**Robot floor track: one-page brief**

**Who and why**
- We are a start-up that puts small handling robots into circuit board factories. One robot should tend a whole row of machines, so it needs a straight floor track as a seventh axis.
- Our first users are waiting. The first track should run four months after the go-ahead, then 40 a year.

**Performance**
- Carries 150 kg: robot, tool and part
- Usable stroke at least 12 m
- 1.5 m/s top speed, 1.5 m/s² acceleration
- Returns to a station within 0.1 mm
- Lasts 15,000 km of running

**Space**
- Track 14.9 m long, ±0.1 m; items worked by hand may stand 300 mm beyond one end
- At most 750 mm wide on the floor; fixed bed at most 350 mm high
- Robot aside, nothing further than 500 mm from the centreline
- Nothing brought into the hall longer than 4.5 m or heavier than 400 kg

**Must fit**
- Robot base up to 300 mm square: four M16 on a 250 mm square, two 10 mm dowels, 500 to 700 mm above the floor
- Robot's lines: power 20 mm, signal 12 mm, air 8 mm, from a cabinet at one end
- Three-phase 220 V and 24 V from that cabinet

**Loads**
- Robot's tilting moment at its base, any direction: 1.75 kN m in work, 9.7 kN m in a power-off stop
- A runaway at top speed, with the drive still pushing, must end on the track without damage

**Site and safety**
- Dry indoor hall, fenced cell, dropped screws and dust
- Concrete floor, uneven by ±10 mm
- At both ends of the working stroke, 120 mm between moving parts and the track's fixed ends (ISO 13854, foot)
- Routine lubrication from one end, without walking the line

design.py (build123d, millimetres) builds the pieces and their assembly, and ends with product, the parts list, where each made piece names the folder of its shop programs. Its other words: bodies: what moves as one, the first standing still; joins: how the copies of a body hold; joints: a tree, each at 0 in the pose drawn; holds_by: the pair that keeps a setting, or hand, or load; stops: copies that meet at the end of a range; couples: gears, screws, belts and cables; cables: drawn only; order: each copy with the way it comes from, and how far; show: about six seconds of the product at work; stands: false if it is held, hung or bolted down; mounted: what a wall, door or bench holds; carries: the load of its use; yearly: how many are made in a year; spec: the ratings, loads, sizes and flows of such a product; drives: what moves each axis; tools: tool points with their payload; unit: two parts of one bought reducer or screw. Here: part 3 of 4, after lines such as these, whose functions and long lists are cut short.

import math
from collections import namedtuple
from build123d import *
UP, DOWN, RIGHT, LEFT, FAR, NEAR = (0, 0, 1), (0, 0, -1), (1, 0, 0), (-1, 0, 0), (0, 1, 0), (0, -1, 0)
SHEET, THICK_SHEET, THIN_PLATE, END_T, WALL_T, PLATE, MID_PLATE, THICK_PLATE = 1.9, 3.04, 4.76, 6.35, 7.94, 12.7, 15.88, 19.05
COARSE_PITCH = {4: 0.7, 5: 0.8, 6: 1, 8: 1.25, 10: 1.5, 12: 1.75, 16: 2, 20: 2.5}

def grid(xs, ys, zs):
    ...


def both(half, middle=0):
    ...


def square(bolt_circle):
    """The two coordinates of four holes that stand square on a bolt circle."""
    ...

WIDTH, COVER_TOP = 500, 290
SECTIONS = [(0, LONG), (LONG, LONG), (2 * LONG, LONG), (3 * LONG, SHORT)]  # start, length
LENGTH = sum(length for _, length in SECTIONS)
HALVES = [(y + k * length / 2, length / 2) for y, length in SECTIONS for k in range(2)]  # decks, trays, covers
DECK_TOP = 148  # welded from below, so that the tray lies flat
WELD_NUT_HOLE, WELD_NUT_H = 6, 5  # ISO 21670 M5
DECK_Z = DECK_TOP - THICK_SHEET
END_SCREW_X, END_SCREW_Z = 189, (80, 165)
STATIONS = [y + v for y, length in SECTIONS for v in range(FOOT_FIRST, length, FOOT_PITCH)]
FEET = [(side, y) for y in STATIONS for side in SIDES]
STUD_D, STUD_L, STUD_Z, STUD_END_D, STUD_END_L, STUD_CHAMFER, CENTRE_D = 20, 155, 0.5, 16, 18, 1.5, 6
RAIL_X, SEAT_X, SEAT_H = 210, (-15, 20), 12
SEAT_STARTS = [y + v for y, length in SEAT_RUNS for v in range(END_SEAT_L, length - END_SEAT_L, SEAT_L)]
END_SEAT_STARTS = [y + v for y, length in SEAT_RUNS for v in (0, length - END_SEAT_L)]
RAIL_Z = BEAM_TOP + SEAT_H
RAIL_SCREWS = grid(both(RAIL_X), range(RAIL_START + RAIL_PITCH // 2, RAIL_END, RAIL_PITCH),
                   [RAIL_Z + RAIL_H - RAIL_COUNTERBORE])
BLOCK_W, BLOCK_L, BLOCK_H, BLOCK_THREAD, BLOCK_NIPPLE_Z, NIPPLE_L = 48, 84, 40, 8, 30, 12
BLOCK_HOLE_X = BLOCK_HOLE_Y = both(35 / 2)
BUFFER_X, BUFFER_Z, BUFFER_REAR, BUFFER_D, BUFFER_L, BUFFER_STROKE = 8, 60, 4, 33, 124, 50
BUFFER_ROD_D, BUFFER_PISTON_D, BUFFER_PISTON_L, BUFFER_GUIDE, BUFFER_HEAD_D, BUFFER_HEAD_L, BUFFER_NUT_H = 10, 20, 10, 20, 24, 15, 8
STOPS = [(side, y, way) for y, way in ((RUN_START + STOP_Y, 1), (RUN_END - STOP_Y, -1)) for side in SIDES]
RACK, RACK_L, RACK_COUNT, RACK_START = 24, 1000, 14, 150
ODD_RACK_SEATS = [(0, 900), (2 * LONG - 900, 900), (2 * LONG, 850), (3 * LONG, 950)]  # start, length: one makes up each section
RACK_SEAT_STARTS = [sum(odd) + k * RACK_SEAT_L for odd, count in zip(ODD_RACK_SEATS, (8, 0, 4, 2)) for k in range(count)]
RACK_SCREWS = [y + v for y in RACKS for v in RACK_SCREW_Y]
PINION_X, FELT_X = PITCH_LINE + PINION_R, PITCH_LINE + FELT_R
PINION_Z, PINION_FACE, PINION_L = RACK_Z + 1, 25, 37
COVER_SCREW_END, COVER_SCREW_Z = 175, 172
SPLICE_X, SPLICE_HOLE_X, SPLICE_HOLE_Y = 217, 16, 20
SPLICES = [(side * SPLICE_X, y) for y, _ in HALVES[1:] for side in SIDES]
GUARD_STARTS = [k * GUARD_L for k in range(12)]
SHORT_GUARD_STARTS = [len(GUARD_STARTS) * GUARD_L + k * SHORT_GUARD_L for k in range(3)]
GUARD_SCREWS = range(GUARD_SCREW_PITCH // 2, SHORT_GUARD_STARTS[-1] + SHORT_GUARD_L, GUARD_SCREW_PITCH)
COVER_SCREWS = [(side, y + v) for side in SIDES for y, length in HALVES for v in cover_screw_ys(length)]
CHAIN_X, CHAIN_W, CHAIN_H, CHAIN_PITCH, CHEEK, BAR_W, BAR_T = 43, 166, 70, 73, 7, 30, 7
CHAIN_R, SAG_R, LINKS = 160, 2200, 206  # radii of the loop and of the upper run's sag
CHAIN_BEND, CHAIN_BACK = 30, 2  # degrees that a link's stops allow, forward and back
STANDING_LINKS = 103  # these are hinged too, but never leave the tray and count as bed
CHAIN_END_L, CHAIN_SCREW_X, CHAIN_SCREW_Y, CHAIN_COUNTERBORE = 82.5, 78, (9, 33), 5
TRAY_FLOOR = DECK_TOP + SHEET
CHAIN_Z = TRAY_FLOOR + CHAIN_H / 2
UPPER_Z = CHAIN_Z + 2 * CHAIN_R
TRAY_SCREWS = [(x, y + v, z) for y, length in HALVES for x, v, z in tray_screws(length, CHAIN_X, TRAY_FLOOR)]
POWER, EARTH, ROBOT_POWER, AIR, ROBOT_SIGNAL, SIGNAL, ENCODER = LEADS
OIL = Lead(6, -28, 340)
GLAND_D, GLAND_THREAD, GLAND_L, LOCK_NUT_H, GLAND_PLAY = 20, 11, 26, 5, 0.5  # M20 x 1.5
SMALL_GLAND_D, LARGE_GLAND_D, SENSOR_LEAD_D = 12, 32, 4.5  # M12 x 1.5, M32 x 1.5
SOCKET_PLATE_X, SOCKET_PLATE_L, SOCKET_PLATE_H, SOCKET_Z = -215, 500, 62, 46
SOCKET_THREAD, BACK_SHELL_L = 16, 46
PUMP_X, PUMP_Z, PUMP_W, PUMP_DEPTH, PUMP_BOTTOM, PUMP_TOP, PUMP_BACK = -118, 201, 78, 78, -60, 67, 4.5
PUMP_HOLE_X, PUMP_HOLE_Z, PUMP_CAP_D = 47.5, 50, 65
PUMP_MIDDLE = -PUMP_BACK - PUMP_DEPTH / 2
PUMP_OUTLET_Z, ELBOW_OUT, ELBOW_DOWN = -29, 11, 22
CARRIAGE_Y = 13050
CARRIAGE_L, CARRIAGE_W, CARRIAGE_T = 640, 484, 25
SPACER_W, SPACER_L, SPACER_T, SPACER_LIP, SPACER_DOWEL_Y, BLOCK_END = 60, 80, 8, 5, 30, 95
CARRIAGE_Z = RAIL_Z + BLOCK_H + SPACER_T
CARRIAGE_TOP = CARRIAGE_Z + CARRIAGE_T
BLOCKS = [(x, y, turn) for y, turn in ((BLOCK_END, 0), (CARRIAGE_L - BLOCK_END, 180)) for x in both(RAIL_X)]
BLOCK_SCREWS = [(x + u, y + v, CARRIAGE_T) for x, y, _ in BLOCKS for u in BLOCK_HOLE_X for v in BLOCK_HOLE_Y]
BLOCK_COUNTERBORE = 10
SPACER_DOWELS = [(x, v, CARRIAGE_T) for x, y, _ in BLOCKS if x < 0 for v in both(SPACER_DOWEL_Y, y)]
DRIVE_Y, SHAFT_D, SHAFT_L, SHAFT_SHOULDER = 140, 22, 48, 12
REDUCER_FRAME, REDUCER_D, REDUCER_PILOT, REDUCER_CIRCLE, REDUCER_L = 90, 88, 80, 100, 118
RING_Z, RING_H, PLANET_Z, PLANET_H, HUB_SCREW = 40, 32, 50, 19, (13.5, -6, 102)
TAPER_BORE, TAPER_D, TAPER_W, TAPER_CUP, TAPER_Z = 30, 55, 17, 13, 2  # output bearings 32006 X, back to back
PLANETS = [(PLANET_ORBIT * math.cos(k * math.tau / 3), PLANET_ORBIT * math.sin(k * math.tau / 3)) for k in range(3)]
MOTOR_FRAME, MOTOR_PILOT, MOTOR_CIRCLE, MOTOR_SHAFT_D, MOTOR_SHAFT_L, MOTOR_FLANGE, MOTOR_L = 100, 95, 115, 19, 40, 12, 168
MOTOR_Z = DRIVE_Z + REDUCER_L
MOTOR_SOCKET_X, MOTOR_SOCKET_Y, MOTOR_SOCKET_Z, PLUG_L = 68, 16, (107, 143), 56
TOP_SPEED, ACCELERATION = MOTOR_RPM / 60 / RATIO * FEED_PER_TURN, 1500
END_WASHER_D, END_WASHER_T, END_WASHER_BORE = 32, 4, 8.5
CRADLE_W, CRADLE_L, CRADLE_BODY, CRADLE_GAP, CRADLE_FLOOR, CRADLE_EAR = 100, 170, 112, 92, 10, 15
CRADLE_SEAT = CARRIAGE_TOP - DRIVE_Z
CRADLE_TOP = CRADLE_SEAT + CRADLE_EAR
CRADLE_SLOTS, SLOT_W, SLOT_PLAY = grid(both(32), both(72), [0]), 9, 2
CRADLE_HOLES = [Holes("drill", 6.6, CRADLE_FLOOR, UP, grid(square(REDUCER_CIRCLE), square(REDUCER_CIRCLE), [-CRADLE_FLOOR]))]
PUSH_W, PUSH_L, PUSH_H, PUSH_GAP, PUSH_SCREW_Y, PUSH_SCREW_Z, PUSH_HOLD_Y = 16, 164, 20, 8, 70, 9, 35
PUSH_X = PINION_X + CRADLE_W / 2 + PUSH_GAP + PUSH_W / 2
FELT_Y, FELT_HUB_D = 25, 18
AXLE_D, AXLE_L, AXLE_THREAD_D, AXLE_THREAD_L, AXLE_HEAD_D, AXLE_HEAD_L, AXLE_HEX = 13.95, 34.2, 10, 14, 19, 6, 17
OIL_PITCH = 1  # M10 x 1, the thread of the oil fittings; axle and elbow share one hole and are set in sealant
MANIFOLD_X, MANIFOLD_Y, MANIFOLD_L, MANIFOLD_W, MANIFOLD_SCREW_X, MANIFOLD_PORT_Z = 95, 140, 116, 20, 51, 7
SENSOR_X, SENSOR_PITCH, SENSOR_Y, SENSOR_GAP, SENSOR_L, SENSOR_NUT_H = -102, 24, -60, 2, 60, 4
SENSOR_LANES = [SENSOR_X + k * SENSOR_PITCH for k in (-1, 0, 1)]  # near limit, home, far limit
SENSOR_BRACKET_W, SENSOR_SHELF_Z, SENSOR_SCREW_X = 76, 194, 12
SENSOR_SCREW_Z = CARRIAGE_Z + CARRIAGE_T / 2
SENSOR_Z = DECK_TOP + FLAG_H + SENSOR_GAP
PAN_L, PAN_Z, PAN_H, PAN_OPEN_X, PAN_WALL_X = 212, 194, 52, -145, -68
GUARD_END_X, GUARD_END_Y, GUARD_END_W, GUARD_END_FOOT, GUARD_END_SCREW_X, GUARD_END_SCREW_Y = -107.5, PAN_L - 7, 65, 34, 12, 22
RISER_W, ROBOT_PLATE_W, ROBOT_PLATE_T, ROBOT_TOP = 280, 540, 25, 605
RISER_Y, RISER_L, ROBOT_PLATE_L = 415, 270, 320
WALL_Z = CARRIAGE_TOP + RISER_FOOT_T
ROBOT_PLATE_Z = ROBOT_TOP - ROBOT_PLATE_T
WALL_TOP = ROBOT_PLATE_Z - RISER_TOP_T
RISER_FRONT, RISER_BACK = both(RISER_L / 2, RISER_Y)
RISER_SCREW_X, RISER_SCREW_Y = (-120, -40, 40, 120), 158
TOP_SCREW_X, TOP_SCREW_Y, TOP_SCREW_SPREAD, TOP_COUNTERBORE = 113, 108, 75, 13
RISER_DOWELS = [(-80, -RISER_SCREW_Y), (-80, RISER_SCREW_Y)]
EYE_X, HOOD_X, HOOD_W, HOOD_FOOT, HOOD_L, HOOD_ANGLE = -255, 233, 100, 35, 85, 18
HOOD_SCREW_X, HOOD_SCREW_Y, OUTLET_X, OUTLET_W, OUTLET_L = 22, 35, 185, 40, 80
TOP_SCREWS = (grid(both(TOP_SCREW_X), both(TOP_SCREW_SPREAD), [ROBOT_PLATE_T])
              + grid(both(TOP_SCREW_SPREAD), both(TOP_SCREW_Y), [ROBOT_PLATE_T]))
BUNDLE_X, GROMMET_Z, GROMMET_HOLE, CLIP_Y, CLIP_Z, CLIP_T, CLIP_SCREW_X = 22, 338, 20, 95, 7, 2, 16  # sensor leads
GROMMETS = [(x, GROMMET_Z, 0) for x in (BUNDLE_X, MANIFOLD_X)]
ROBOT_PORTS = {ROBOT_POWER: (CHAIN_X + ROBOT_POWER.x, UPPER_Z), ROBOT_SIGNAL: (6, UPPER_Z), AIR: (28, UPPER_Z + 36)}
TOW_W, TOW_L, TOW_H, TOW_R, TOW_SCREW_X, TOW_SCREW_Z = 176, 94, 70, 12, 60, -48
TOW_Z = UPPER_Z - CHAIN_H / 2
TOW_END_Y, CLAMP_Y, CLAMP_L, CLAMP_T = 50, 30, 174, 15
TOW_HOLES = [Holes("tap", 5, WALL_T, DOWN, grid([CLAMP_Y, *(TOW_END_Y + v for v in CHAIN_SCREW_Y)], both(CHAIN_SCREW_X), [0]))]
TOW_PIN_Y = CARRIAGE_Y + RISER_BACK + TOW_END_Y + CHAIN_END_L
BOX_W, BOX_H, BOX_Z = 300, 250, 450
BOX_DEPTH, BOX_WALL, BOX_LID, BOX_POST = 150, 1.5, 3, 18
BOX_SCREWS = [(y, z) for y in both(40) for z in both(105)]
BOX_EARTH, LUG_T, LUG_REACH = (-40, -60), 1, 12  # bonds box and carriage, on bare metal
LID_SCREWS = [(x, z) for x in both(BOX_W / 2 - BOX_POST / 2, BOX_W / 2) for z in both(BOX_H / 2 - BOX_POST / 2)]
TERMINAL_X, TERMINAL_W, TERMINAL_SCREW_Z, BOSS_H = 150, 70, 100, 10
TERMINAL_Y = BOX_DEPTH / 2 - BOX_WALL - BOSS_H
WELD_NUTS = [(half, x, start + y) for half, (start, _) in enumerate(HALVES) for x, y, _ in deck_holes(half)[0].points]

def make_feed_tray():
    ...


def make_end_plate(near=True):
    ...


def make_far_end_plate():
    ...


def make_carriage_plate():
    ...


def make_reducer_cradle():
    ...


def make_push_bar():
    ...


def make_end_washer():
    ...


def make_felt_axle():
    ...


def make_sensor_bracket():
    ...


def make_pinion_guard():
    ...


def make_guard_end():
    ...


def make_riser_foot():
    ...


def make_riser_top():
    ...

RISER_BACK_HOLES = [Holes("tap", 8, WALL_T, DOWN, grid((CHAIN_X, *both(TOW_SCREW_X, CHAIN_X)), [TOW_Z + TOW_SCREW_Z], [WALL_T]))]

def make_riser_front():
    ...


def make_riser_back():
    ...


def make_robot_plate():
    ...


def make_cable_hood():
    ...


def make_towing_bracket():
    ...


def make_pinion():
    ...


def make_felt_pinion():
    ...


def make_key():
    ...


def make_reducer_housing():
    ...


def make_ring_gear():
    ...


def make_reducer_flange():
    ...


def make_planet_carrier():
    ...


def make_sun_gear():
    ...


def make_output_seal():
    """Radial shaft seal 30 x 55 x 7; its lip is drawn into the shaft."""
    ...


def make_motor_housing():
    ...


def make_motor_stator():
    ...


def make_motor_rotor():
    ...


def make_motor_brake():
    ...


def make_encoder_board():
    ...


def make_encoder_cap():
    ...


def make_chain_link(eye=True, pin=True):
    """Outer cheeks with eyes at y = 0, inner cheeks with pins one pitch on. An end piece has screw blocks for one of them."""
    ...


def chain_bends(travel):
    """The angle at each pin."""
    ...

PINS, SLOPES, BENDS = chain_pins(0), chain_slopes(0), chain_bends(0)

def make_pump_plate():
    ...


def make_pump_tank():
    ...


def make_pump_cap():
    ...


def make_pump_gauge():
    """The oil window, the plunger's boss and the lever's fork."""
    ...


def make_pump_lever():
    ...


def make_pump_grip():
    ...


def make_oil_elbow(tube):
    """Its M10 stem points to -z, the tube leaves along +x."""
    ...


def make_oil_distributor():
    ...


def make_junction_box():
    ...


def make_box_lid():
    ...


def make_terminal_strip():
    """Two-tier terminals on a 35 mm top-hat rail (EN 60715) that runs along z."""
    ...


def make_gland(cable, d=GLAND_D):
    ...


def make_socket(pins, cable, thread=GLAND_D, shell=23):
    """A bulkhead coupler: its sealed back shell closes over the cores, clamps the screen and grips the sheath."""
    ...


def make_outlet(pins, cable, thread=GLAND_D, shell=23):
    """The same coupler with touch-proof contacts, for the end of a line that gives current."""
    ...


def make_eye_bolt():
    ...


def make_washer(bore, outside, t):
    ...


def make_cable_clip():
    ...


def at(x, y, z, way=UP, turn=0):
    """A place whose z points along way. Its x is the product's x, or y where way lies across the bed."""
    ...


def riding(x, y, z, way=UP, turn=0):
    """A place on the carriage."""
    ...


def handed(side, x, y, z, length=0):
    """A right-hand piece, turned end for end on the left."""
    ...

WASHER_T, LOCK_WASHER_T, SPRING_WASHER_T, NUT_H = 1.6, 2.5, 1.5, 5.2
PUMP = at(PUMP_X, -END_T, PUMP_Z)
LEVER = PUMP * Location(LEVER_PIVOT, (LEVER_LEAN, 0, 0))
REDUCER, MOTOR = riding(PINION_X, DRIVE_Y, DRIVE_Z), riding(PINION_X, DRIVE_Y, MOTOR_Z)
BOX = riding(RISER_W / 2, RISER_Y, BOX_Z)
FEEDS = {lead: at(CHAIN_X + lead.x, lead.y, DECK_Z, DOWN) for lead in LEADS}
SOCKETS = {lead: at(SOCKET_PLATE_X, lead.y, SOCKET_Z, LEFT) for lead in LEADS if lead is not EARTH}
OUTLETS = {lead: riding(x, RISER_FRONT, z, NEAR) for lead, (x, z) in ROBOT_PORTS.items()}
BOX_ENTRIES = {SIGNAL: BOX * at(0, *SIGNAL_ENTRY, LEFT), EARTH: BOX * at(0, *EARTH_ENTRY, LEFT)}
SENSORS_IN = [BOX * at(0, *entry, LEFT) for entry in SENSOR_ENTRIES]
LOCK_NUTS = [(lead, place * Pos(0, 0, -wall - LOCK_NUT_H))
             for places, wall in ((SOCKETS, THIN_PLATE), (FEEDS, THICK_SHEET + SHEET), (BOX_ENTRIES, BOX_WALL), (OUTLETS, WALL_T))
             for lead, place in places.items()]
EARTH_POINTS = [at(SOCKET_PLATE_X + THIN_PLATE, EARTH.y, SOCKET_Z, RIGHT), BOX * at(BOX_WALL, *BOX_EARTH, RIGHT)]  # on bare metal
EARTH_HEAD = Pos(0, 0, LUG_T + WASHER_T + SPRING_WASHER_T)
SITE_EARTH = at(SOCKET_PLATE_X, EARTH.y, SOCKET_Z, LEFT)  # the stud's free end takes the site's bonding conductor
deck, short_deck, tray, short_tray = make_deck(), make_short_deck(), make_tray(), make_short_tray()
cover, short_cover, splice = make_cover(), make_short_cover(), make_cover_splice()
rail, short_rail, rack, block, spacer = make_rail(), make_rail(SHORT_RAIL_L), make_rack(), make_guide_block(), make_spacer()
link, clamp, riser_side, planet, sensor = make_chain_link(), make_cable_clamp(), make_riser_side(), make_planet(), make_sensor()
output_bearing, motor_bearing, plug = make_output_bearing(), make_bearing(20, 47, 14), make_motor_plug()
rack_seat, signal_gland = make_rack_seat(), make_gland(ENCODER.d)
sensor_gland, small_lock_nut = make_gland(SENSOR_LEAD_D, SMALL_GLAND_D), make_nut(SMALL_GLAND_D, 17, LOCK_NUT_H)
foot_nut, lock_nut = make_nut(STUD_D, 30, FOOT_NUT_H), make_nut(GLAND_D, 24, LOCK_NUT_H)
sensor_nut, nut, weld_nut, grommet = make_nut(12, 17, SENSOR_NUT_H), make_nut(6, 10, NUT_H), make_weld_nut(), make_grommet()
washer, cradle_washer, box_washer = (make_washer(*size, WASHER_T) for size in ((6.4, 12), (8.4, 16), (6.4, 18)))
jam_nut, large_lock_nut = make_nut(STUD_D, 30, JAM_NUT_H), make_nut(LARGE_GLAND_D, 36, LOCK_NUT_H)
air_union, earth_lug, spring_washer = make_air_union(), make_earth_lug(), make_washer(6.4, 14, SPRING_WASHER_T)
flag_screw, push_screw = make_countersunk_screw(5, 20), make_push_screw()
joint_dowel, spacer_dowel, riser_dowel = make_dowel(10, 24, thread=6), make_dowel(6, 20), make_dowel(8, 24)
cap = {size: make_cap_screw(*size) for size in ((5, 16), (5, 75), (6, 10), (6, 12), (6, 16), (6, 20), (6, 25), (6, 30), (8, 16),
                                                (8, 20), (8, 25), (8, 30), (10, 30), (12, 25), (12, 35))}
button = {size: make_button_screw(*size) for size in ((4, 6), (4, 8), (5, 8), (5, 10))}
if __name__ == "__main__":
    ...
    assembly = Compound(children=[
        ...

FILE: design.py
        *[at(side * WIDTH / 2, y, COVER_SCREW_Z, (side, 0, 0)) * button[4, 6] for side, y in COVER_SCREWS],  # Cover screw
        *[at(x, y, COVER_TOP - SHEET - THIN_PLATE) * splice for x, y in SPLICES],  # Cover splice
        *[at(*spot) * button[4, 6] for x, y in SPLICES for spot in grid(both(SPLICE_HOLE_X, x), both(SPLICE_HOLE_Y, y), [COVER_TOP])],  # Splice screw
        at(0, 0, 0, NEAR) * make_end_plate(),  # End plate-1
        at(0, LENGTH + END_T, 0, NEAR) * make_far_end_plate(),  # Far end plate-1
        *[at(*spot, NEAR) * cap[8, 16] for spot in grid(both(END_SCREW_X), [-END_T], END_SCREW_Z)],  # End screw
        *[at(*spot, FAR) * cap[8, 16] for spot in grid(both(END_SCREW_X), [LENGTH + END_T], END_SCREW_Z)],  # End screw
        PUMP * make_pump_plate(),  # Pump plate-1
        PUMP * make_pump_tank(),  # Pump tank-1
        PUMP * at(0, PUMP_MIDDLE, PUMP_TOP) * make_pump_cap(),  # Pump cap-1
        PUMP * make_pump_gauge(),  # Pump gauge-1
        LEVER * make_pump_lever(),  # Pump lever-1
        LEVER * make_pump_grip(),  # Pump grip-1
        PUMP * at(PUMP_W / 2, PUMP_MIDDLE, PUMP_OUTLET_Z, RIGHT, -90) * make_oil_elbow(OIL.d),  # Pump elbow-1
        *[PUMP * at(*spot, NEAR) * washer for spot in grid(both(PUMP_HOLE_X), [-PUMP_BACK], both(PUMP_HOLE_Z))],  # Pump washer
        *[PUMP * at(*spot, NEAR) * cap[6, 12] for spot in grid(both(PUMP_HOLE_X), [-PUMP_BACK - WASHER_T], both(PUMP_HOLE_Z))],  # Pump screw
        # Tray, feed and chain
        at(CHAIN_X, 0, DECK_TOP) * make_feed_tray(),  # Feed tray-1
        *[at(CHAIN_X, y, DECK_TOP) * tray for y, _ in HALVES[1:6]],  # Tray
        *[at(CHAIN_X, y, DECK_TOP) * short_tray for y, _ in HALVES[6:]],  # Short tray
        *[at(*spot) * button[5, 10] for spot in TRAY_SCREWS],  # Tray screw
        SOCKETS[POWER] * make_socket(6, POWER.d),  # Power socket-1
        SOCKETS[ENCODER] * make_socket(12, ENCODER.d),  # Encoder socket-1
        SOCKETS[SIGNAL] * make_socket(9, SIGNAL.d),  # Signal socket-1
        SOCKETS[ROBOT_POWER] * make_socket(26, ROBOT_POWER.d, LARGE_GLAND_D, 40),  # Robot power socket-1
        SOCKETS[ROBOT_SIGNAL] * make_socket(17, ROBOT_SIGNAL.d),  # Robot signal socket-1
        OUTLETS[ROBOT_POWER] * make_outlet(26, ROBOT_POWER.d, LARGE_GLAND_D, 40),  # Robot power outlet-1
        OUTLETS[ROBOT_SIGNAL] * make_outlet(17, ROBOT_SIGNAL.d),  # Robot signal outlet-1
        *[places[AIR] * air_union for places in (SOCKETS, OUTLETS)],  # Air union
        *[place * earth_lug for place in EARTH_POINTS],  # Earth lug
        *[place * Pos(0, 0, LUG_T) * washer for place in EARTH_POINTS],  # Earth washer
        *[place * Pos(0, 0, LUG_T + WASHER_T) * spring_washer for place in EARTH_POINTS],  # Earth lock washer
        EARTH_POINTS[0] * EARTH_HEAD * cap[6, 25],  # Earth stud-1
        EARTH_POINTS[1] * EARTH_HEAD * cap[6, 12],  # Earth screw-1
        SITE_EARTH * Pos(0, 0, NUT_H) * washer,  # Earth washer-3
        SITE_EARTH * Pos(0, 0, NUT_H + WASHER_T) * spring_washer,  # Earth lock washer-3
        *[SITE_EARTH * Pos(0, 0, z) * nut for z in (0, NUT_H + WASHER_T + SPRING_WASHER_T)],  # Earth nut
        FEEDS[POWER] * make_gland(POWER.d),  # Power gland-1
        FEEDS[ROBOT_POWER] * make_gland(ROBOT_POWER.d, LARGE_GLAND_D),  # Robot power gland-1
        FEEDS[ROBOT_SIGNAL] * make_gland(ROBOT_SIGNAL.d),  # Robot signal gland-1
        *[FEEDS[lead] * signal_gland for lead in (EARTH, AIR, SIGNAL, ENCODER)],  # Signal gland
        *[place * signal_gland for place in BOX_ENTRIES.values()],  # Signal gland
        *[place * lock_nut for lead, place in LOCK_NUTS if lead is not ROBOT_POWER],  # Lock nut
        *[place * large_lock_nut for lead, place in LOCK_NUTS if lead is ROBOT_POWER],  # Large lock nut
        *[place * sensor_gland for place in SENSORS_IN],  # Sensor gland
        *[place * Pos(0, 0, -BOX_WALL - LOCK_NUT_H) * small_lock_nut for place in SENSORS_IN],  # Small lock nut
        at(CHAIN_X, CHAIN_END_L - CHAIN_PITCH, CHAIN_Z) * make_chain_link(eye=False),  # Fixed chain end-1
        *[Location((CHAIN_X, y, z), (slope, 0, 0)) * link for (y, z), slope in zip(PINS, SLOPES)],  # Chain link
        Location((CHAIN_X, TOW_PIN_Y, UPPER_Z), (180, 0, 0)) * make_chain_link(pin=False),  # Moving chain end-1
        *[at(*spot) * cap[5, 75] for spot in grid(both(CHAIN_SCREW_X, CHAIN_X), CHAIN_SCREW_Y, [TRAY_FLOOR + CHAIN_H - CHAIN_COUNTERBORE])],  # Chain screw
        *[riding(CHAIN_X + x, RISER_BACK + y, TOW_Z + CHAIN_H - CHAIN_COUNTERBORE) * cap[5, 75] for y, x, _ in TOW_HOLES[0].points],  # Chain screw
        # Carriage
        *[riding(x, y, RAIL_Z, turn=turn) * block for x, y, turn in BLOCKS],  # Guide block
        *[handed(math.copysign(1, x), RAIL_X, CARRIAGE_Y + y, RAIL_Z + BLOCK_H) * spacer for x, y, _ in BLOCKS],  # Spacer
        *[riding(x, y, CARRIAGE_Z - SPACER_T + 1) * spacer_dowel for x, y, _ in SPACER_DOWELS],  # Spacer dowel
        riding(0, 0, CARRIAGE_Z) * make_carriage_plate(),  # Carriage plate-1
        *[riding(x, y, CARRIAGE_TOP - BLOCK_COUNTERBORE) * cap[6, 30] for x, y, _ in BLOCK_SCREWS],  # Block screw
        # Drive
        REDUCER * make_reducer_cradle(),  # Reducer cradle-1
        *[REDUCER * at(x, y, CRADLE_TOP) * cradle_washer for x, y, _ in CRADLE_SLOTS],  # Cradle washer
        *[REDUCER * at(x, y, CRADLE_TOP + WASHER_T) * cap[8, 30] for x, y, _ in CRADLE_SLOTS],  # Cradle screw
        riding(PUSH_X, DRIVE_Y, CARRIAGE_TOP) * make_push_bar(),  # Push bar-1
        *[riding(PUSH_X, y, CARRIAGE_TOP + PUSH_H) * cap[8, 30] for y in both(PUSH_HOLD_Y, DRIVE_Y)],  # Bar screw
        *[REDUCER * at(CRADLE_W / 2 + 35, y, CRADLE_SEAT + PUSH_SCREW_Z, RIGHT) * push_screw for y in both(PUSH_SCREW_Y)],  # Push screw
        *[riding(PUSH_X + PUSH_W / 2, y, CARRIAGE_TOP + PUSH_SCREW_Z, RIGHT) * nut for y in both(PUSH_SCREW_Y, DRIVE_Y)],  # Push nut
        REDUCER * make_reducer_housing(),  # Reducer housing-1
        REDUCER * make_ring_gear(),  # Ring gear-1
        REDUCER * make_reducer_flange(),  # Reducer flange-1

        *[REDUCER * at(0, 0, z, way) * output_bearing for z, way in ((TAPER_Z, UP), (RING_Z, DOWN))],  # Output bearing
        REDUCER * at(0, 0, -6) * make_output_seal(),  # Output seal-1
        REDUCER * make_planet_carrier(),  # Planet carrier-1
        *[REDUCER * at(x, y, PLANET_Z) * planet for x, y in PLANETS],  # Planet
        REDUCER * make_sun_gear(),  # Sun gear-1
        REDUCER * at(*HUB_SCREW, NEAR) * cap[5, 16],  # Hub screw-1
        *[REDUCER * at(*spot, DOWN) * cap[6, 20] for spot in CRADLE_HOLES[0].points],  # Reducer screw
        REDUCER * make_key(),  # Key-1
        riding(PINION_X, DRIVE_Y, PINION_Z) * make_pinion(),  # Pinion-1
        riding(PINION_X, DRIVE_Y, PINION_Z, DOWN) * make_end_washer(),  # End washer-1
        riding(PINION_X, DRIVE_Y, PINION_Z - END_WASHER_T, DOWN) * make_washer(8.7, 13.5, LOCK_WASHER_T),  # Lock washer-1
        riding(PINION_X, DRIVE_Y, PINION_Z - END_WASHER_T - LOCK_WASHER_T, DOWN) * cap[8, 20],  # Pinion screw-1
        MOTOR * make_motor_housing(),  # Motor housing-1
        MOTOR * make_motor_stator(),  # Motor stator-1
        MOTOR * make_motor_rotor(),  # Motor rotor-1
        *[MOTOR * at(0, 0, z) * motor_bearing for z in (2, 150)],  # Motor bearing
        MOTOR * make_motor_brake(),  # Motor brake-1
        MOTOR * make_encoder_board(),  # Encoder board-1
        MOTOR * make_encoder_cap(),  # Encoder cap-1
        *[MOTOR * at(*spot) * cap[8, 25] for spot in grid(square(MOTOR_CIRCLE), square(MOTOR_CIRCLE), [MOTOR_FLANGE])],  # Motor screw
        MOTOR * at(MOTOR_SOCKET_X, MOTOR_SOCKET_Y, MOTOR_SOCKET_Z[0], FAR) * plug,  # Power plug-1
        MOTOR * at(MOTOR_SOCKET_X, MOTOR_SOCKET_Y, MOTOR_SOCKET_Z[1], FAR) * plug,  # Encoder plug-1
        # Lubrication and sensors
        riding(FELT_X, FELT_Y, PINION_Z) * make_felt_pinion(),  # Felt pinion-1
        riding(FELT_X, FELT_Y, CARRIAGE_Z) * make_felt_axle(),  # Felt axle-1
        riding(FELT_X, FELT_Y, CARRIAGE_TOP) * make_oil_elbow(4),  # Felt elbow-1
        riding(MANIFOLD_X, MANIFOLD_Y, CARRIAGE_TOP) * make_oil_distributor(),  # Oil distributor-1
        *[riding(x, MANIFOLD_Y, CARRIAGE_TOP + MANIFOLD_W) * cap[6, 30] for x in both(MANIFOLD_SCREW_X, MANIFOLD_X)],  # Distributor screw
        riding(SENSOR_X, 0, SENSOR_SHELF_Z, turn=90) * make_sensor_bracket(),  # Sensor bracket-1
        riding(0, 0, PAN_Z) * make_pinion_guard(),  # Pinion guard-1
        riding(GUARD_END_X, GUARD_END_Y, CARRIAGE_Z, turn=90) * make_guard_end(),  # Guard end-1
        *[riding(x, GUARD_END_Y + GUARD_END_SCREW_Y, CARRIAGE_Z - THICK_SHEET, DOWN) * cap[6, 12]
          for x in both(GUARD_END_SCREW_X, GUARD_END_X)],  # Guard end screw
        riding(BUNDLE_X, CLIP_Y, CARRIAGE_TOP) * make_cable_clip(),  # Cable clip-1
        riding(BUNDLE_X + CLIP_SCREW_X, CLIP_Y, CARRIAGE_TOP + CLIP_T) * cap[6, 10],  # Clip screw-1
        *[riding(x, -THIN_PLATE, SENSOR_SCREW_Z, NEAR) * cap[6, 16] for x in both(SENSOR_SCREW_X, SENSOR_X)],  # Bracket screw
        *[riding(x, SENSOR_Y, SENSOR_Z) * sensor for x in SENSOR_LANES],  # Sensor
        *[riding(x, SENSOR_Y, SENSOR_SHELF_Z + z, turn=30) * sensor_nut for x in SENSOR_LANES for z in (THIN_PLATE, -SENSOR_NUT_H)],  # Sensor nut
        # Riser
        riding(0, RISER_Y, CARRIAGE_TOP) * make_riser_foot(),  # Riser foot-1
        riding(0, RISER_FRONT + WALL_T, 0, NEAR) * make_riser_front(),  # Riser front-1
        riding(0, RISER_BACK, 0, NEAR) * make_riser_back(),  # Riser back-1
        *[riding(x, RISER_Y, 0, RIGHT) * riser_side for x in (-RISER_W / 2, RISER_W / 2 - WALL_T)],  # Riser side
        riding(0, RISER_Y, WALL_TOP) * make_riser_top(),  # Riser top-1
        *[riding(x, RISER_FRONT, z, FAR) * grommet for x, z, _ in GROMMETS],  # Grommet
        *[riding(*spot) * cap[12, 35] for spot in grid(RISER_SCREW_X, both(RISER_SCREW_Y, RISER_Y), [WALL_Z])],  # Riser screw
        *[riding(x, RISER_Y + y, CARRIAGE_TOP - 12) * riser_dowel for x, y in RISER_DOWELS],  # Riser dowel
        *[riding(x, RISER_Y, ROBOT_PLATE_Z - 12) * riser_dowel for x in both(TOP_SCREW_X)],  # Riser dowel
        riding(0, RISER_Y, ROBOT_PLATE_Z) * make_robot_plate(),  # Robot plate-1
        *[riding(x, RISER_Y + y, ROBOT_TOP - TOP_COUNTERBORE) * cap[12, 25] for x, y, _ in TOP_SCREWS],  # Plate screw
        riding(EYE_X, RISER_Y, ROBOT_TOP) * make_eye_bolt(),  # Eye bolt-1
        riding(HOOD_X, RISER_Y, ROBOT_TOP) * make_cable_hood(),  # Cable hood-1
        *[riding(HOOD_X + HOOD_SCREW_X, y, ROBOT_TOP + THIN_PLATE) * cap[6, 12] for y in both(HOOD_SCREW_Y, RISER_Y)],  # Hood screw
        riding(CHAIN_X, RISER_BACK, TOW_Z, turn=90) * make_towing_bracket(),  # Towing bracket-1
        *[riding(x, RISER_BACK + WALL_T, z, FAR) * cap[8, 16] for x, z, _ in RISER_BACK_HOLES[0].points],  # Towing screw
        *[riding(CHAIN_X, RISER_BACK + CLAMP_Y, UPPER_Z, way) * clamp for way in (NEAR, FAR)],  # Cable clamp
        BOX * make_junction_box(),  # Junction box-1
        *[BOX * at(BOX_WALL, y, z, RIGHT) * box_washer for y, z in BOX_SCREWS],  # Box washer
        *[BOX * at(BOX_WALL + WASHER_T, y, z, RIGHT) * cap[6, 10] for y, z in BOX_SCREWS],  # Box screw
        BOX * at(TERMINAL_X, TERMINAL_Y, 0) * make_terminal_strip(),  # Terminal strip-1
        *[BOX * at(TERMINAL_X, TERMINAL_Y - 1, z, NEAR) * button[5, 8] for z in both(TERMINAL_SCREW_Z)],  # Strip screw
        BOX * make_box_lid(),  # Box lid-1
        *[BOX * at(x, -BOX_DEPTH / 2, z, NEAR) * button[5, 8] for x, z in LID_SCREWS],  # Lid screw
    ])


# ================================================================ Product
STEEL = "mild steel S235"
YELLOW, GREY, BLACK = "#f2c50f paint", "#4b4e58 paint", "#17171a paint"


def made(finish, *names, material=STEEL):
    return {name: {"folder": name.lower().replace(" ", "_"), "material": material, "finish": finish} for name in names}


def bought(name, material, finish, grams, threads=()):
    return {"bought": name, "material": material, "finish": finish, "grams": grams, **({"threads": list(threads)} if threads else {})}


def standard(size, *names, finish="blackened steel"):
    return {name: {"bought": size, "finish": finish} for name in names}


def threads(male, d, length, points, along, pitch=None):
    return [{"male": male, "d": d, "pitch": pitch or COARSE_PITCH[d], "from": list(p), "to": [a + length * b for a, b in zip(p, along)]}
            for p in points]


def coupler(size, contacts, grams, thread=GLAND_D):
    return bought(f"keyed {size} bulkhead socket with sealed back shell, screen clamp and cable gland, IP67, {contacts}", "zinc", "nickel", grams,
                  threads(True, thread, SOCKET_THREAD, ORIGIN, DOWN, 1.5))


def some(name, count, first=1, step=1):
    return [f"{name}-{first + step * k}" for k in range(count)]


def put(copies, way=UP, travel=40):
    return {"put": [copies] if isinstance(copies, str) else copies, "from": list(way), "travel": travel}


def in_turn(row, way=UP, travel=40):
    """Pieces that lie end to end: every other one, then those between."""
    return [put(row[0::2], way, travel), put(row[1::2], way, travel)]


ORIGIN = [(0, 0, 0)]
GUIDE_SET = "linear ball guide size 25: rails HGR25 and square blocks HGH25CA with wipers, light preload"
RACK_SET = "helical rack and pinion set, module 2, quality 6, hardened and ground: racks 24 x 24 x 1000, pinion of 30 teeth"
GEARBOX = "planetary reducer, frame 90, 10:1, 5 arcmin, 100 N m rated, 300 N m peak, output on taper rollers for 5.5 kN radial"
SERVO = "AC servo motor 1.5 kW 220 V 8.2 A, 4.77 N m, 3000 rpm, flange 100, with 24 V brake and multi-turn absolute encoder"
CHAIN = "cable chain 52 x 138 inside, pitch 73, R140, with back bend for gliding travel, with end brackets"
OIL_PUMP = "hand-pull oil pump, 0.6 l, 8 ml a stroke, spring return"
ABSORBER = "hydraulic shock absorber M33 x 1.5, stroke 50, 400 J, spring return"
ENCLOSURE = "steel terminal box 300 x 250 x 150, IP65"

PIECES = {
    **made(YELLOW, "Beam", "Short beam", "Short left beam", material="steel S355"),
    **made(YELLOW, "Rail seat", "Short rail seat", "Rack seat", "First rack seat", "Second rack seat",
           "Third rack seat", "Fourth rack seat", "Cross member", "Lug", "End flange", "Front flange", "Rear flange", "Feed deck", "Deck",
           "Short deck", "Socket plate", "Flag"),
    **made(GREY, "First left cover", "First right cover", "Cover", "Short cover", "Cover splice", "Rack guard", "Short rack guard", "End plate",
           "Far end plate"),
    **made("#2e2f36 paint", "Carriage plate", "Riser foot", "Riser front", "Riser back", "Riser side", "Riser top", "Robot plate",
           "Cable hood", "Towing bracket", "Sensor bracket", "Pinion guard", "Guard end"),
    **made(BLACK, "Feed tray", "Tray", "Short tray", "Floor pad"),
    **made("blackened steel", "Levelling stud", "Stop block", "Felt axle", "End washer", material="steel C45"),
    **made("blackened steel", "Spacer", "Reducer cradle", "Push bar"),
    **made("black plastic", "Cable clamp", material="acetal (POM)"),
    "Rail": bought(GUIDE_SET, "bearing steel 100Cr6", "steel", 12700),
    "Short rail": bought(GUIDE_SET, "bearing steel 100Cr6", "steel", 7700),
    "Guide block": bought(GUIDE_SET, "bearing steel 100Cr6", "steel", 510,
                          threads(False, 6, BLOCK_THREAD, grid(BLOCK_HOLE_X, BLOCK_HOLE_Y, [BLOCK_H]), DOWN)),
    "Rack": bought(RACK_SET, "steel C45", "blackened steel", 4000),
    "Pinion": bought(RACK_SET, "case-hardening steel 16MnCr5", "steel", 620),
    "Felt pinion": bought("felt lubricating pinion, module 2, 18 teeth, helical, on a bronze bush", "felt", "#d9d2bd plastic", 30),
    "Key": bought("parallel key DIN 6885 A 6 x 6 x 28", "steel C45", "steel", 8),
    "Reducer housing": bought(GEARBOX, "aluminium 6061-T6", "aluminium", 560,
                              threads(False, 6, 12, grid(square(REDUCER_CIRCLE), square(REDUCER_CIRCLE), [0]), UP)),
    "Ring gear": bought(GEARBOX, "alloy steel 42CrMo4", "blackened steel", 400),
    "Reducer flange": bought(GEARBOX, "aluminium 6061-T6", "aluminium", 760,
                             threads(False, 8, 18, grid(square(MOTOR_CIRCLE), square(MOTOR_CIRCLE), [REDUCER_L]), DOWN)),
    "Output bearing": bought(GEARBOX, "bearing steel 100Cr6", "steel", 170),
    "Output seal": bought(GEARBOX, "rubber NBR", "black rubber", 16),
    "Planet carrier": bought(GEARBOX, "alloy steel 42CrMo4", "steel", 700, threads(False, 8, 22, [(0, 0, -SHAFT_L)], UP)),
    "Planet": bought(GEARBOX, "case-hardening steel 16MnCr5", "steel", 115),
    "Sun gear": bought(GEARBOX, "case-hardening steel 16MnCr5", "steel", 300, threads(False, 5, 12, [(HUB_SCREW[0], 0.75, HUB_SCREW[2])], FAR)),
    "Motor housing": bought(SERVO, "aluminium 6061-T6", BLACK, 1700,
                            threads(True, 23, 10, grid([MOTOR_SOCKET_X], [MOTOR_SOCKET_Y], MOTOR_SOCKET_Z), FAR, 1)),
    "Motor stator": bought(SERVO, "copper", "copper", 2100),
    "Motor rotor": bought(SERVO, "steel C45", "steel", 1500),
    "Motor bearing": bought(SERVO, "bearing steel 100Cr6", "steel", 105),
    "Motor brake": bought(SERVO, "steel C45", "zinc steel", 800),
    "Encoder board": bought(SERVO, "FR4", "#1d6b3a plastic", 25),
    "Encoder cap": bought(SERVO, "PBT-GF30", "black plastic", 55),
    "Power plug": bought("keyed M23 cable plug, 6 poles, 630 V 28 A", "zinc", "nickel", 90, threads(False, 23, 10, ORIGIN, UP, 1)),
    "Encoder plug": bought("keyed M23 cable plug, 12 poles, 160 V 7 A", "zinc", "nickel", 85, threads(False, 23, 10, ORIGIN, UP, 1)),
    "Chain link": bought(CHAIN, "PA6-GF30", "#3d3c44 plastic", 210),
    "Fixed chain end": bought(CHAIN, "PA6-GF30", "#3d3c44 plastic", 260),
    "Moving chain end": bought(CHAIN, "PA6-GF30", "#3d3c44 plastic", 260),
    "Pump plate": bought(OIL_PUMP, STEEL, GREY, 210),
    "Pump tank": bought(OIL_PUMP, "aluminium 6063-T6", "#d5d7dc paint", 620,
                        threads(False, 10, 9, [(PUMP_W / 2, PUMP_MIDDLE, PUMP_OUTLET_Z)], LEFT, 1)),
    "Pump cap": bought(OIL_PUMP, "PP", "white plastic", 30),
    "Pump gauge": bought(OIL_PUMP, "zinc", BLACK, 60),
    "Pump lever": bought(OIL_PUMP, STEEL, "chrome", 95),
    "Pump grip": bought(OIL_PUMP, "PVC", "black plastic", 12),
    "Pump elbow": bought("compression elbow M10 x 1 for 6 mm tube", "brass CW617N", "brass", 25, threads(True, 10, 7, ORIGIN, DOWN, OIL_PITCH)),
    "Felt elbow": bought("compression elbow M10 x 1 for 4 mm tube", "brass CW617N", "brass", 25, threads(True, 10, 7, ORIGIN, DOWN, OIL_PITCH)),
    "Oil distributor": bought("oil distributor with five metering valves", "brass C360", "brass", 380),
    "Buffer": bought(ABSORBER, "steel C45", "blackened steel", 560, threads(True, BUFFER_D, BUFFER_L, ORIGIN, UP, 1.5)),
    "Buffer rod": bought(ABSORBER, "hardened shaft steel", "chrome", 120),
    "Buffer nut": bought("lock nut M33 x 1.5", "steel C45", "blackened steel", 40, threads(False, BUFFER_D, BUFFER_NUT_H, ORIGIN, UP, 1.5)),
    "Junction box": bought(ENCLOSURE, "steel DC01", "#33303f paint", 2900,
                           threads(False, 5, 12, [(x, BOX_LID - BOX_DEPTH / 2, z) for x, z in LID_SCREWS], FAR)
                           + threads(False, 5, BOSS_H, grid([TERMINAL_X], [TERMINAL_Y], both(TERMINAL_SCREW_Z)), FAR)),
    "Box lid": bought("gasketed lid for " + ENCLOSURE, "steel DC01", "#33303f paint", 950),
    "Terminal strip": bought("22 two-tier terminals 500 V 32 A with earth terminal on a 35 mm DIN rail", "PA6 V0", "grey plastic", 520),
    "Power socket": coupler("M23", "6 pins, 630 V 28 A", 110),
    "Encoder socket": coupler("M23", "12 pins, 160 V 7 A", 105),
    "Signal socket": coupler("M23", "9 pins, 160 V 7 A", 105),
    "Robot power socket": coupler("M40", "26 pins, 500 V 22 A", 300, LARGE_GLAND_D),
    "Robot power outlet": coupler("M40", "26 female contacts, 500 V 22 A", 320, LARGE_GLAND_D),
    "Robot signal socket": coupler("M23", "17 pins, 160 V 7 A", 105),
    "Robot signal outlet": coupler("M23", "17 female contacts, 160 V 7 A", 110),
    "Air union": bought("push-in bulkhead union for 8 mm tube, 10 bar", "brass C360", "nickel", 55,
                        threads(True, GLAND_D, SOCKET_THREAD, ORIGIN, DOWN, 1.5)),
    "Robot power gland": bought("cable gland M32 x 1.5 for 13 to 21 mm", "brass C360", "nickel", 90,
                                threads(True, LARGE_GLAND_D, GLAND_THREAD, ORIGIN, DOWN, 1.5)),
    "Robot signal gland": bought("cable gland M20 x 1.5 for 10 to 14 mm", "PA6", "black plastic", 12,
                                 threads(True, GLAND_D, GLAND_THREAD, ORIGIN, DOWN, 1.5)),
    "Large lock nut": bought("gland lock nut M32 x 1.5", "brass C360", "nickel", 14, threads(False, LARGE_GLAND_D, LOCK_NUT_H, ORIGIN, UP, 1.5)),
    "Power gland": bought("cable gland M20 x 1.5 for 7 to 13 mm", "PA6", "black plastic", 12, threads(True, GLAND_D, GLAND_THREAD, ORIGIN, DOWN, 1.5)),
    "Signal gland": bought("cable gland M20 x 1.5 for 6 to 10 mm", "PA6", "black plastic", 12, threads(True, GLAND_D, GLAND_THREAD, ORIGIN, DOWN, 1.5)),
    "Lock nut": bought("gland lock nut M20 x 1.5", "PA6", "black plastic", 2, threads(False, GLAND_D, LOCK_NUT_H, ORIGIN, UP, 1.5)),
    "Sensor gland": bought("cable gland M12 x 1.5 for 3 to 6.5 mm", "PA6", "black plastic", 5,
                           threads(True, SMALL_GLAND_D, GLAND_THREAD, ORIGIN, DOWN, 1.5)),
    "Small lock nut": bought("gland lock nut M12 x 1.5", "PA6", "black plastic", 1, threads(False, SMALL_GLAND_D, LOCK_NUT_H, ORIGIN, UP, 1.5)),
    "Sensor": bought("inductive sensor M12 x 1, 4 mm, 24 V PNP", "brass C360", "nickel", 30, threads(True, 12, 49, [(0, 0, 1)], UP, 1)),
    "Sensor nut": bought("sensor nut M12 x 1", "brass C360", "nickel", 4, threads(False, 12, SENSOR_NUT_H, ORIGIN, UP, 1)),
    "Eye bolt": bought("eye bolt DIN 580 M10", STEEL, "blackened steel", 110, threads(True, 10, 17, ORIGIN, DOWN)),
    "Weld nut": bought("flanged weld nut ISO 21670 M5", STEEL, YELLOW, 4, threads(False, 5, WELD_NUT_H, ORIGIN, DOWN)),
    "Joint dowel": bought("pull dowel ISO 8735 10 x 24, M6 inside", "steel C45", "steel", 12),
    "Earth lock washer": bought("conical lock washer DIN 6796 M6, pressed flat", "steel C45", "zinc steel", 1.5),
    "Lock washer": bought("wedge lock washer pair M8", "steel C45", "zinc steel", 2),
    "Box washer": bought("large washer ISO 7093 M6", STEEL, "zinc steel", 3),
    "Earth lug": bought("angled earth ring terminal M6 for 10 mm2", "copper", "nickel", 3),
    "Grommet": bought("cable grommet, hole 20, bore 11, wall 8", "rubber NBR", "black rubber", 4),
    "Cable clip": bought("cushioned P-clip DIN 3016, 10 x 12", "steel DC01", "zinc steel", 7),
    **standard("ISO4032 M20", "Foot nut"),
    **standard("ISO4035 M20", "Jam nut"),
    **standard("ISO4032 M6", "Push nut", "Earth nut", finish="zinc steel"),
    **standard("ISO7089 M8", "Cradle washer"),
    **standard("ISO7089 M6", "Pump washer", "Earth washer", finish="zinc steel"),
    **standard("ISO2338 6x20", "Spacer dowel", finish="steel"),
    **standard("ISO2338 8x24", "Riser dowel", finish="steel"),
    # Cap screws are of class 12.9. Screws on the carriage, rails and rack are set in medium thread locker; earth screws have lock washers.
    **standard("ISO7380 M4x6", "Splice screw", finish="zinc steel"),
    **standard("ISO7380 M4x6", "Cover screw"),
    **standard("ISO7380 M4x8", "Guard screw", finish="zinc steel"),
    **standard("ISO7380 M5x8", "Strip screw", "Lid screw"),
    **standard("ISO7380 M5x10", "Tray screw"),
    **standard("ISO10642 M5x20", "Flag screw", finish=YELLOW),
    **standard("ISO4762 M5x16", "Hub screw"),
    **standard("ISO4762 M5x75", "Chain screw", finish="zinc steel"),
    **standard("ISO4762 M6x10", "Box screw", "Clip screw", finish="zinc steel"),
    **standard("ISO4762 M6x12", "Earth screw", finish="zinc steel"),
    **standard("ISO4762 M6x12", "Pump screw", "Hood screw", "Guard end screw"),
    **standard("ISO4762 M6x25", "Earth stud", finish="zinc steel"),
    **standard("ISO4762 M6x16", "Bracket screw"),
    **standard("ISO4762 M6x20", "Reducer screw"),
    **standard("ISO4762 M6x25", "Rail screw"),
    **standard("ISO4762 M6x30", "Rack screw", "Block screw", "Distributor screw"),
    **standard("ISO4017 M6x35", "Push screw"),
    **standard("ISO4762 M8x16", "End screw", "Towing screw"),
    **standard("ISO4762 M8x20", "Pinion screw"),
    **standard("ISO4762 M8x25", "Motor screw"),
    **standard("ISO4762 M8x30", "Cradle screw", "Bar screw"),
    **standard("ISO4762 M10x30", "Stop screw"),
    **standard("ISO4762 M12x25", "Joint screw", "Plate screw"),
    **standard("ISO4762 M12x35", "Riser screw"),
}
PIECES["Levelling stud"]["threads"] = threads(True, STUD_D, STUD_L - STUD_END_L, ORIGIN, UP)
PIECES["Floor pad"]["threads"] = threads(False, STUD_D, THICK_PLATE, ORIGIN, UP)
PIECES["Felt axle"]["threads"] = threads(True, AXLE_THREAD_D, AXLE_THREAD_L, ORIGIN, UP, OIL_PITCH)
PIECES["Carriage plate"]["threads"] = threads(False, AXLE_THREAD_D, CARRIAGE_T, [(FELT_X, FELT_Y, 0)], UP, OIL_PITCH)

BEAMS = some("Beam", 6) + ["Short left beam-1", "Short beam-1"]
SEATS = [  # copy, start, beam
    *[(f"{name}-{2 * n + side + 1}", y, side) for name, starts in (("Rail seat", SEAT_STARTS), ("Short rail seat", END_SEAT_STARTS))
      for n, y in enumerate(starts) for side in range(2)],
    *[(f"Rack seat-{n}", y, 0) for n, y in enumerate(RACK_SEAT_STARTS, 1)],
    *[(f"{which} rack seat-1", y, 0) for which, (y, _) in zip(("First", "Second", "Third", "Fourth"), ODD_RACK_SEATS)]]
DECKS = ["Feed deck-1", *some("Deck", 5), *some("Short deck", 2)]
TRAYS = ["Feed tray-1", *some("Tray", 5), *some("Short tray", 2)]
RISER_WALLS = ["Riser side-1", "Riser side-2", "Riser front-1", "Riser back-1"]
REDUCER_CASE = ["Reducer housing-1", "Ring gear-1", "Reducer flange-1", "Output seal-1", *some("Output bearing", 2)]
MOTOR_CASE = ["Motor housing-1", "Motor stator-1", "Motor brake-1", "Encoder board-1", "Encoder cap-1", *some("Motor bearing", 2)]
FLANGES = list(zip(["End flange-1", *some("Front flange", 3)], [*some("Rear flange", 3), "End flange-2"]))
BOX_GLAND_COPIES = some("Signal gland", 2, 5) + some("Sensor gland", 3)
BOX_LOCK_NUTS = some("Lock nut", 2, 12) + some("Small lock nut", 3)
OUTLET_COPIES = ["Robot power outlet-1", "Robot signal outlet-1", "Air union-2"]
OUTLET_LOCK_NUTS = ["Large lock nut-3", *some("Lock nut", 2, 14)]


def weldment(k):
    """The MIG welds of a bed section, and the steps in which its pieces go into the jig.
    The rail seats have 4 mm fillets over their full length, the other long seams are stitched.
    The section is stress relieved and straightened before seats and flanges are machined."""
    start, length = SECTIONS[k]
    stations = [n for n, y in enumerate(STATIONS, 1) if start < y < start + length]
    crosses = [f"Cross member-{n}" for n in stations]
    lugs = [[f"Lug-{2 * n - 1 + side}" for n in stations] for side in range(2)]
    beams, decks = (row[2 * k:2 * k + 2] for row in (BEAMS, DECKS))
    seats = {seat: beams[side] for seat, y, side in SEATS if start <= y < start + length}
    flanges = FLANGES[k]
    socket_plate = ["Socket plate-1"] if k == 0 else []
    welds = [[other, beams[side], "weld"] for side in range(2) for other in (*crosses, *flanges, *decks, *lugs[side])]
    welds += [[seat, beam, "weld"] for seat, beam in seats.items()] + [[plate, beams[0], "weld"] for plate in socket_plate]
    nuts = {f"Weld nut-{n}": DECKS[half] for n, (half, _, _) in enumerate(WELD_NUTS, 1) if DECKS[half] in decks}
    welds += [[nut, deck, "weld"] for nut, deck in nuts.items()]  # projection welded to the loose deck beforehand
    steps = [{"put": beams}, put(crosses, DOWN, 80), *in_turn(decks, UP, 60), put(list(nuts), DOWN), put(flanges[0], NEAR), put(flanges[1], FAR),
             put(lugs[0] + lugs[1] + socket_plate, DOWN), put(list(seats))]
    return welds, [{"group": f"section {k + 1}", "steps": steps}, put(f"@section {k + 1}", UP, 180)]


def lay_rail(side):
    screws = len(RAIL_SCREWS) // 2
    return [*[put(rail) for rail in some("Rail", 3, 1 + side, 2)], put(f"Short rail-{1 + side}"), put(some("Rail screw", screws, 1 + side * screws))]


WELDMENTS = [weldment(k) for k in range(len(SECTIONS))]

JOINS = [
    *[weld for welds, _ in WELDMENTS for weld in welds],
    *[[wall, plate, "weld"] for wall in RISER_WALLS for plate in ("Riser foot-1", "Riser top-1")],
    *[[end, side, "weld"] for end in RISER_WALLS[2:] for side in RISER_WALLS[:2]],
    *[[f"Joint dowel-{n + 1}", f"Front flange-{n // 2 + 1}", "press"] for n in range(6)],
    *[[dowel, "Carriage plate-1", "press"] for dowel in some("Spacer dowel", 4)],
    *[[f"Riser dowel-{n}", "Carriage plate-1" if n < 3 else "Riser top-1", "press"] for n in range(1, 5)],
    ["Pinion guard-1", "Sensor bracket-1", "weld"],
    *[[grommet, "Riser front-1", "snap"] for grommet in some("Grommet", 2)],
    ["Sun gear-1", "Motor rotor-1", "clamp"],
]

ORDER = [
    {"put": some("Floor pad", len(FEET))}, put(some("Levelling stud", len(FEET))), put(some("Jam nut", len(FEET)), UP, 140),
    put(some("Foot nut", len(FEET)), UP, 120),
    *[step for _, steps in WELDMENTS for step in steps],
    put(some("Joint dowel", 6), NEAR, 30), put(some("Joint screw", 18), NEAR, 30), put(some("Foot nut", len(FEET), len(FEET) + 1), UP, 90),
    # The right rail, from which the racks are clocked; rack and guard; then the left rail, which hides the guard's screws
    *lay_rail(1),
    *[put(rack, RIGHT, 30) for rack in some("Rack", RACK_COUNT)], put(some("Rack screw", len(RACK_SCREWS))),
    *in_turn(some("Rack guard", len(GUARD_STARTS)) + some("Short rack guard", len(SHORT_GUARD_STARTS)), UP, 50),
    put(some("Guard screw", len(GUARD_SCREWS)), LEFT, 12), *lay_rail(0),
    # Tray, feed and flags
    *in_turn(TRAYS, UP, 110), put(some("Tray screw", len(TRAY_SCREWS))), put(some("Flag", 3)), put(some("Flag screw", 6)),
    put([f"{line} socket-1" for line in ("Power", "Encoder", "Signal", "Robot power", "Robot signal")] + ["Air union-1"], LEFT, 60),
    put([*some("Lock nut", 5), "Large lock nut-1"], RIGHT, 50),
    *[put(f"Earth {part}-1", RIGHT) for part in ("lug", "washer", "lock washer", "stud")],
    *[put(f"Earth {part}", LEFT) for part in ("nut-1", "washer-3", "lock washer-3", "nut-2")],
    put(["Power gland-1", "Robot power gland-1", "Robot signal gland-1", *some("Signal gland", 4)], DOWN, 20),
    put([*some("Lock nut", 6, 6), "Large lock nut-2"]),
    put("Fixed chain end-1", UP, 100), put(some("Chain screw", 4), UP, 80),
    # Carriage
    put(some("Guide block", 2), FAR, 1500), put(some("Guide block", 2, 3), FAR, 1050), put(some("Spacer", 4)),
    {"group": "plate", "steps": [{"put": ["Carriage plate-1"]}, put("Felt pinion-1", DOWN), put("Felt axle-1", DOWN, 60), put("Felt elbow-1"),
                                 put("Guard end-1", DOWN), put(some("Guard end screw", 2), DOWN)]},
    {"put": ["@plate"], "path": [[5, 0, 0], [0, 0, 60]]}, put(some("Spacer dowel", 4)), put(some("Block screw", 16), UP, 50),
    {"group": "drive", "steps": [
        {"put": ["Reducer cradle-1"]}, put([*REDUCER_CASE, "Planet carrier-1", *some("Planet", 3), "Sun gear-1"], UP, 80),
        put(some("Reducer screw", 4), DOWN), put("Key-1", RIGHT, 10), put("Pinion-1", DOWN), put("End washer-1", DOWN),
        put("Lock washer-1", DOWN), put("Pinion screw-1", DOWN),
        put([*MOTOR_CASE, "Motor rotor-1"], UP, 50), put(some("Motor screw", 4), UP, 200), put("Hub screw-1", NEAR, 65)]},
    {"put": ["@drive"], "path": [[7, 0, 0], [0, 0, 90]]},
    put(some("Cradle washer", 4), UP, 10), put(some("Cradle screw", 4)), put("Push bar-1", RIGHT), put(some("Bar screw", 2)),
    put(some("Push nut", 2), RIGHT), put(some("Push screw", 2), RIGHT),
    put("Oil distributor-1"), put(some("Distributor screw", 2)),
    {"group": "sensors", "steps": [
        {"put": ["Sensor bracket-1"]}, put("Pinion guard-1", FAR),
        *[step for n in (2, 1, 3) for step in (put(f"Sensor-{n}"), put(f"Sensor nut-{2 * n - 1}"), put(f"Sensor nut-{2 * n}", DOWN))]]},
    put("@sensors", NEAR, PAN_L + 20), put(some("Bracket screw", 2), NEAR, 20),
    # Riser and junction box
    {"group": "riser", "steps": [{"put": ["Riser foot-1"]}, put(RISER_WALLS[:2]), put("Riser front-1", NEAR), put("Riser back-1", FAR), put("Riser top-1")]},
    put(some("Riser dowel", 2)), put("@riser"), put(some("Riser screw", 8)), put(["Power plug-1", "Encoder plug-1"], FAR, 15),
    put(some("Grommet", 2), NEAR, 20), put("Cable clip-1"), put("Clip screw-1"), put(OUTLET_COPIES, NEAR, 60), put(OUTLET_LOCK_NUTS, FAR, 50),
    {"group": "box", "steps": [
        {"put": ["Junction box-1"]}, put(BOX_GLAND_COPIES, LEFT, 20), put(BOX_LOCK_NUTS, RIGHT, 15)]},
    put("@box", RIGHT), put(some("Box washer", 4), RIGHT, 15), put(some("Box screw", 4), RIGHT, 15),
    *[put(f"Earth {part}", RIGHT, 15) for part in ("lug-2", "washer-2", "lock washer-2", "screw-1")],
    put("Terminal strip-1", NEAR, 150), put(some("Strip screw", 2), NEAR),
    put("Box lid-1", NEAR, 5), put(some("Lid screw", 4), NEAR, 15),
    # Chain
    put("Towing bracket-1", FAR), put(some("Towing screw", 3), FAR), put(["Moving chain end-1", "Cable clamp-1"]), put("Cable clamp-2"),
    put(some("Chain screw", 6, 5), UP, 80),
    *[{"put": [copy], "in_place": "opened"} for copy in some("Chain link", LINKS)],  # the chain comes snapped together and is laid whole
    put(some("Riser dowel", 2, 3)), put("Robot plate-1"), put(some("Plate screw", 8)), put(["Eye bolt-1", "Cable hood-1"]), put(some("Hood screw", 2)),
    # Stops, covers, end plates and pump
    put(some("Stop block", 4)), put(some("Stop screw", 8)),
    *[step for n, (_, _, way) in enumerate(STOPS, 1)
      for step in (put([f"Buffer-{n}", f"Buffer rod-{n}"], (0, way, 0), 110), put(f"Buffer nut-{n}", (0, way, 0), 100),
                   put(f"Buffer nut-{n + 4}", (0, -way, 0), 80))],
    *in_turn(["First left cover-1", *some("Cover", 5), *some("Short cover", 2)], LEFT, 80), put(some("Cover screw", 40), LEFT, 12),
    *in_turn(["First right cover-1", *some("Cover", 5, 6), *some("Short cover", 2, 3)], RIGHT, 80), put(some("Cover screw", 40, 41), RIGHT, 12),
    *[{"put": some("Cover splice", 7, first, 2), "path": [[0, -300, 0], [x, 0, 0]]} for first, x in ((1, 70), (2, -70))],
    put(some("Splice screw", 4 * len(SPLICES))),
    put("End plate-1", NEAR), put(some("End screw", 4), NEAR), put("Far end plate-1", FAR), put(some("End screw", 4, 5), FAR),
    put([f"Pump {part}-1" for part in ("plate", "tank", "cap", "gauge", "lever", "grip")], NEAR),
    put(some("Pump washer", 4), NEAR, 100), put(some("Pump screw", 4), NEAR, 100), put("Pump elbow-1", RIGHT, 15),
]

# The upper run sags as far as the links bend back; from 3 m of length it glides on the lower run
# With the far buffers pushed home, the loop still stands a foot's gap (ISO 13854) short of the far end plate
FIRST_LIFTED = next(k for k, slope in enumerate(SLOPES) if slope > 5)  # a flatter link still rests on the tray
ROLLING = range(STANDING_LINKS, LINKS)


def link_body(k):
    return "bed" if k < STANDING_LINKS else "carriage" if k == LINKS else f"link {k + 1}"


def link_hinge(k):
    """The link that link k hangs on, their pin, and the way in which the chain bends there."""
    return (k - 1, k, RIGHT) if k < FIRST_LIFTED else (k + 1, k + 1, LEFT)


def link_joint(k):
    parent, pin, axis = link_hinge(k)
    bend, back = BENDS[pin], CHAIN_BACK * (k > STANDING_LINKS)  # the tray keeps the first from bending back
    return {"name": f"chain {k + 1}", "type": "hinge", "on": link_body(parent), "moves": link_body(k), "at": [CHAIN_X, *PINS[pin]],
            "axis": list(axis), "range": [-back - bend, CHAIN_BEND - bend], "limp": True}


def spindle(name, on, x, y, z):
    return {"name": name, "type": "hinge", "on": on, "moves": name, "at": [x, CARRIAGE_Y + y, z], "axis": list(UP)}


def run_to(station, tick=0.08):
    """The carriage speeds up, runs and slows to a station, and the chain rolls after it."""
    ramp = TOP_SPEED / ACCELERATION
    seconds = abs(station) / TOP_SPEED + ramp
    count, steps, before = round(seconds / tick), [], BENDS
    for n in range(1, count + 1):
        t = seconds * n / count
        gone = ACCELERATION / 2 * (t ** 2 - max(t - ramp, 0) ** 2 - max(t - seconds + ramp, 0) ** 2)
        travel = round(math.copysign(gone, station), 1)
        bends = chain_bends(travel)
        pins = {k: link_hinge(k)[1] for k in ROLLING}
        chain = {f"chain {k + 1}": bends[pin] - BENDS[pin] for k, pin in pins.items() if abs(bends[pin] - before[pin]) > 1e-9}
        steps.append({"move": {"travel": travel, **chain}, "seconds": tick, "steady": True})
        before = bends
    return steps


def on_bed(*points):
    return [["bed", [x, y, z], list(way)] for x, y, z, way in points]


def on_carriage(*points):
    return [["carriage", [x, CARRIAGE_Y + y, z], list(way)] for x, y, z, way in points]

def in_chain(lead):
    """Through the middle of each link that rolls, then through the clamp into the riser."""
    x = CHAIN_X + lead.x
    links = [[link_body(k), [x, *((a + b) / 2 for a, b in zip(PINS[k], PINS[k + 1]))],
              [0, *((b - a) / CHAIN_PITCH for a, b in zip(PINS[k], PINS[k + 1]))]] for k in range(STANDING_LINKS - 1, LINKS)]
    return links + on_carriage((x, RISER_BACK + TOW_L, UPPER_Z, NEAR), (x, RISER_BACK - 2, UPPER_Z, NEAR))


def from_socket(lead):
    """Under the bed, up through its gland and into the chain."""
    x, z, r = CHAIN_X + lead.x, SOCKET_Z + LUG_REACH * (lead is EARTH), max(40, 3.2 * lead.d)
    level = min(DECK_Z + GLAND_THREAD + r, TRAY_FLOOR + CHAIN_H - BAR_T - lead.d / 2 - 1)
    return on_bed((SOCKET_PLATE_X + THIN_PLATE + 3, lead.y, z, RIGHT), (x - r, lead.y, z, RIGHT), (x, lead.y, z + r, UP),
                  (x, lead.y, level - r, UP), (x, lead.y + r, level, FAR), (x, lead.y + 300, CHAIN_Z, FAR))


def to_outlet(lead):
    x, z = ROBOT_PORTS[lead]
    return on_carriage((x, RISER_FRONT + BACK_SHELL_L + 10, z, NEAR), (x, RISER_FRONT + 5, z, NEAR))


def gland(entry):
    """(y, z) of one of the junction box's glands."""
    return RISER_Y + entry[0], BOX_Z + entry[1]


TERMINAL_FACE = RISER_W / 2 + TERMINAL_X - TERMINAL_W / 2
PLUG_END = DRIVE_Y + MOTOR_SOCKET_Y + 41
POWER_Z, ENCODER_Z = (MOTOR_Z + z for z in MOTOR_SOCKET_Z)
PORT_Z = CARRIAGE_TOP + MANIFOLD_PORT_Z
ELBOW_X, ELBOW_Y, ELBOW_Z = PUMP_X + PUMP_W / 2 + ELBOW_OUT, PUMP_MIDDLE - END_T, PUMP_Z + PUMP_OUTLET_Z


def cable(d, through, finish="black rubber"):
    return {"d": d, "finish": finish, "through": through}
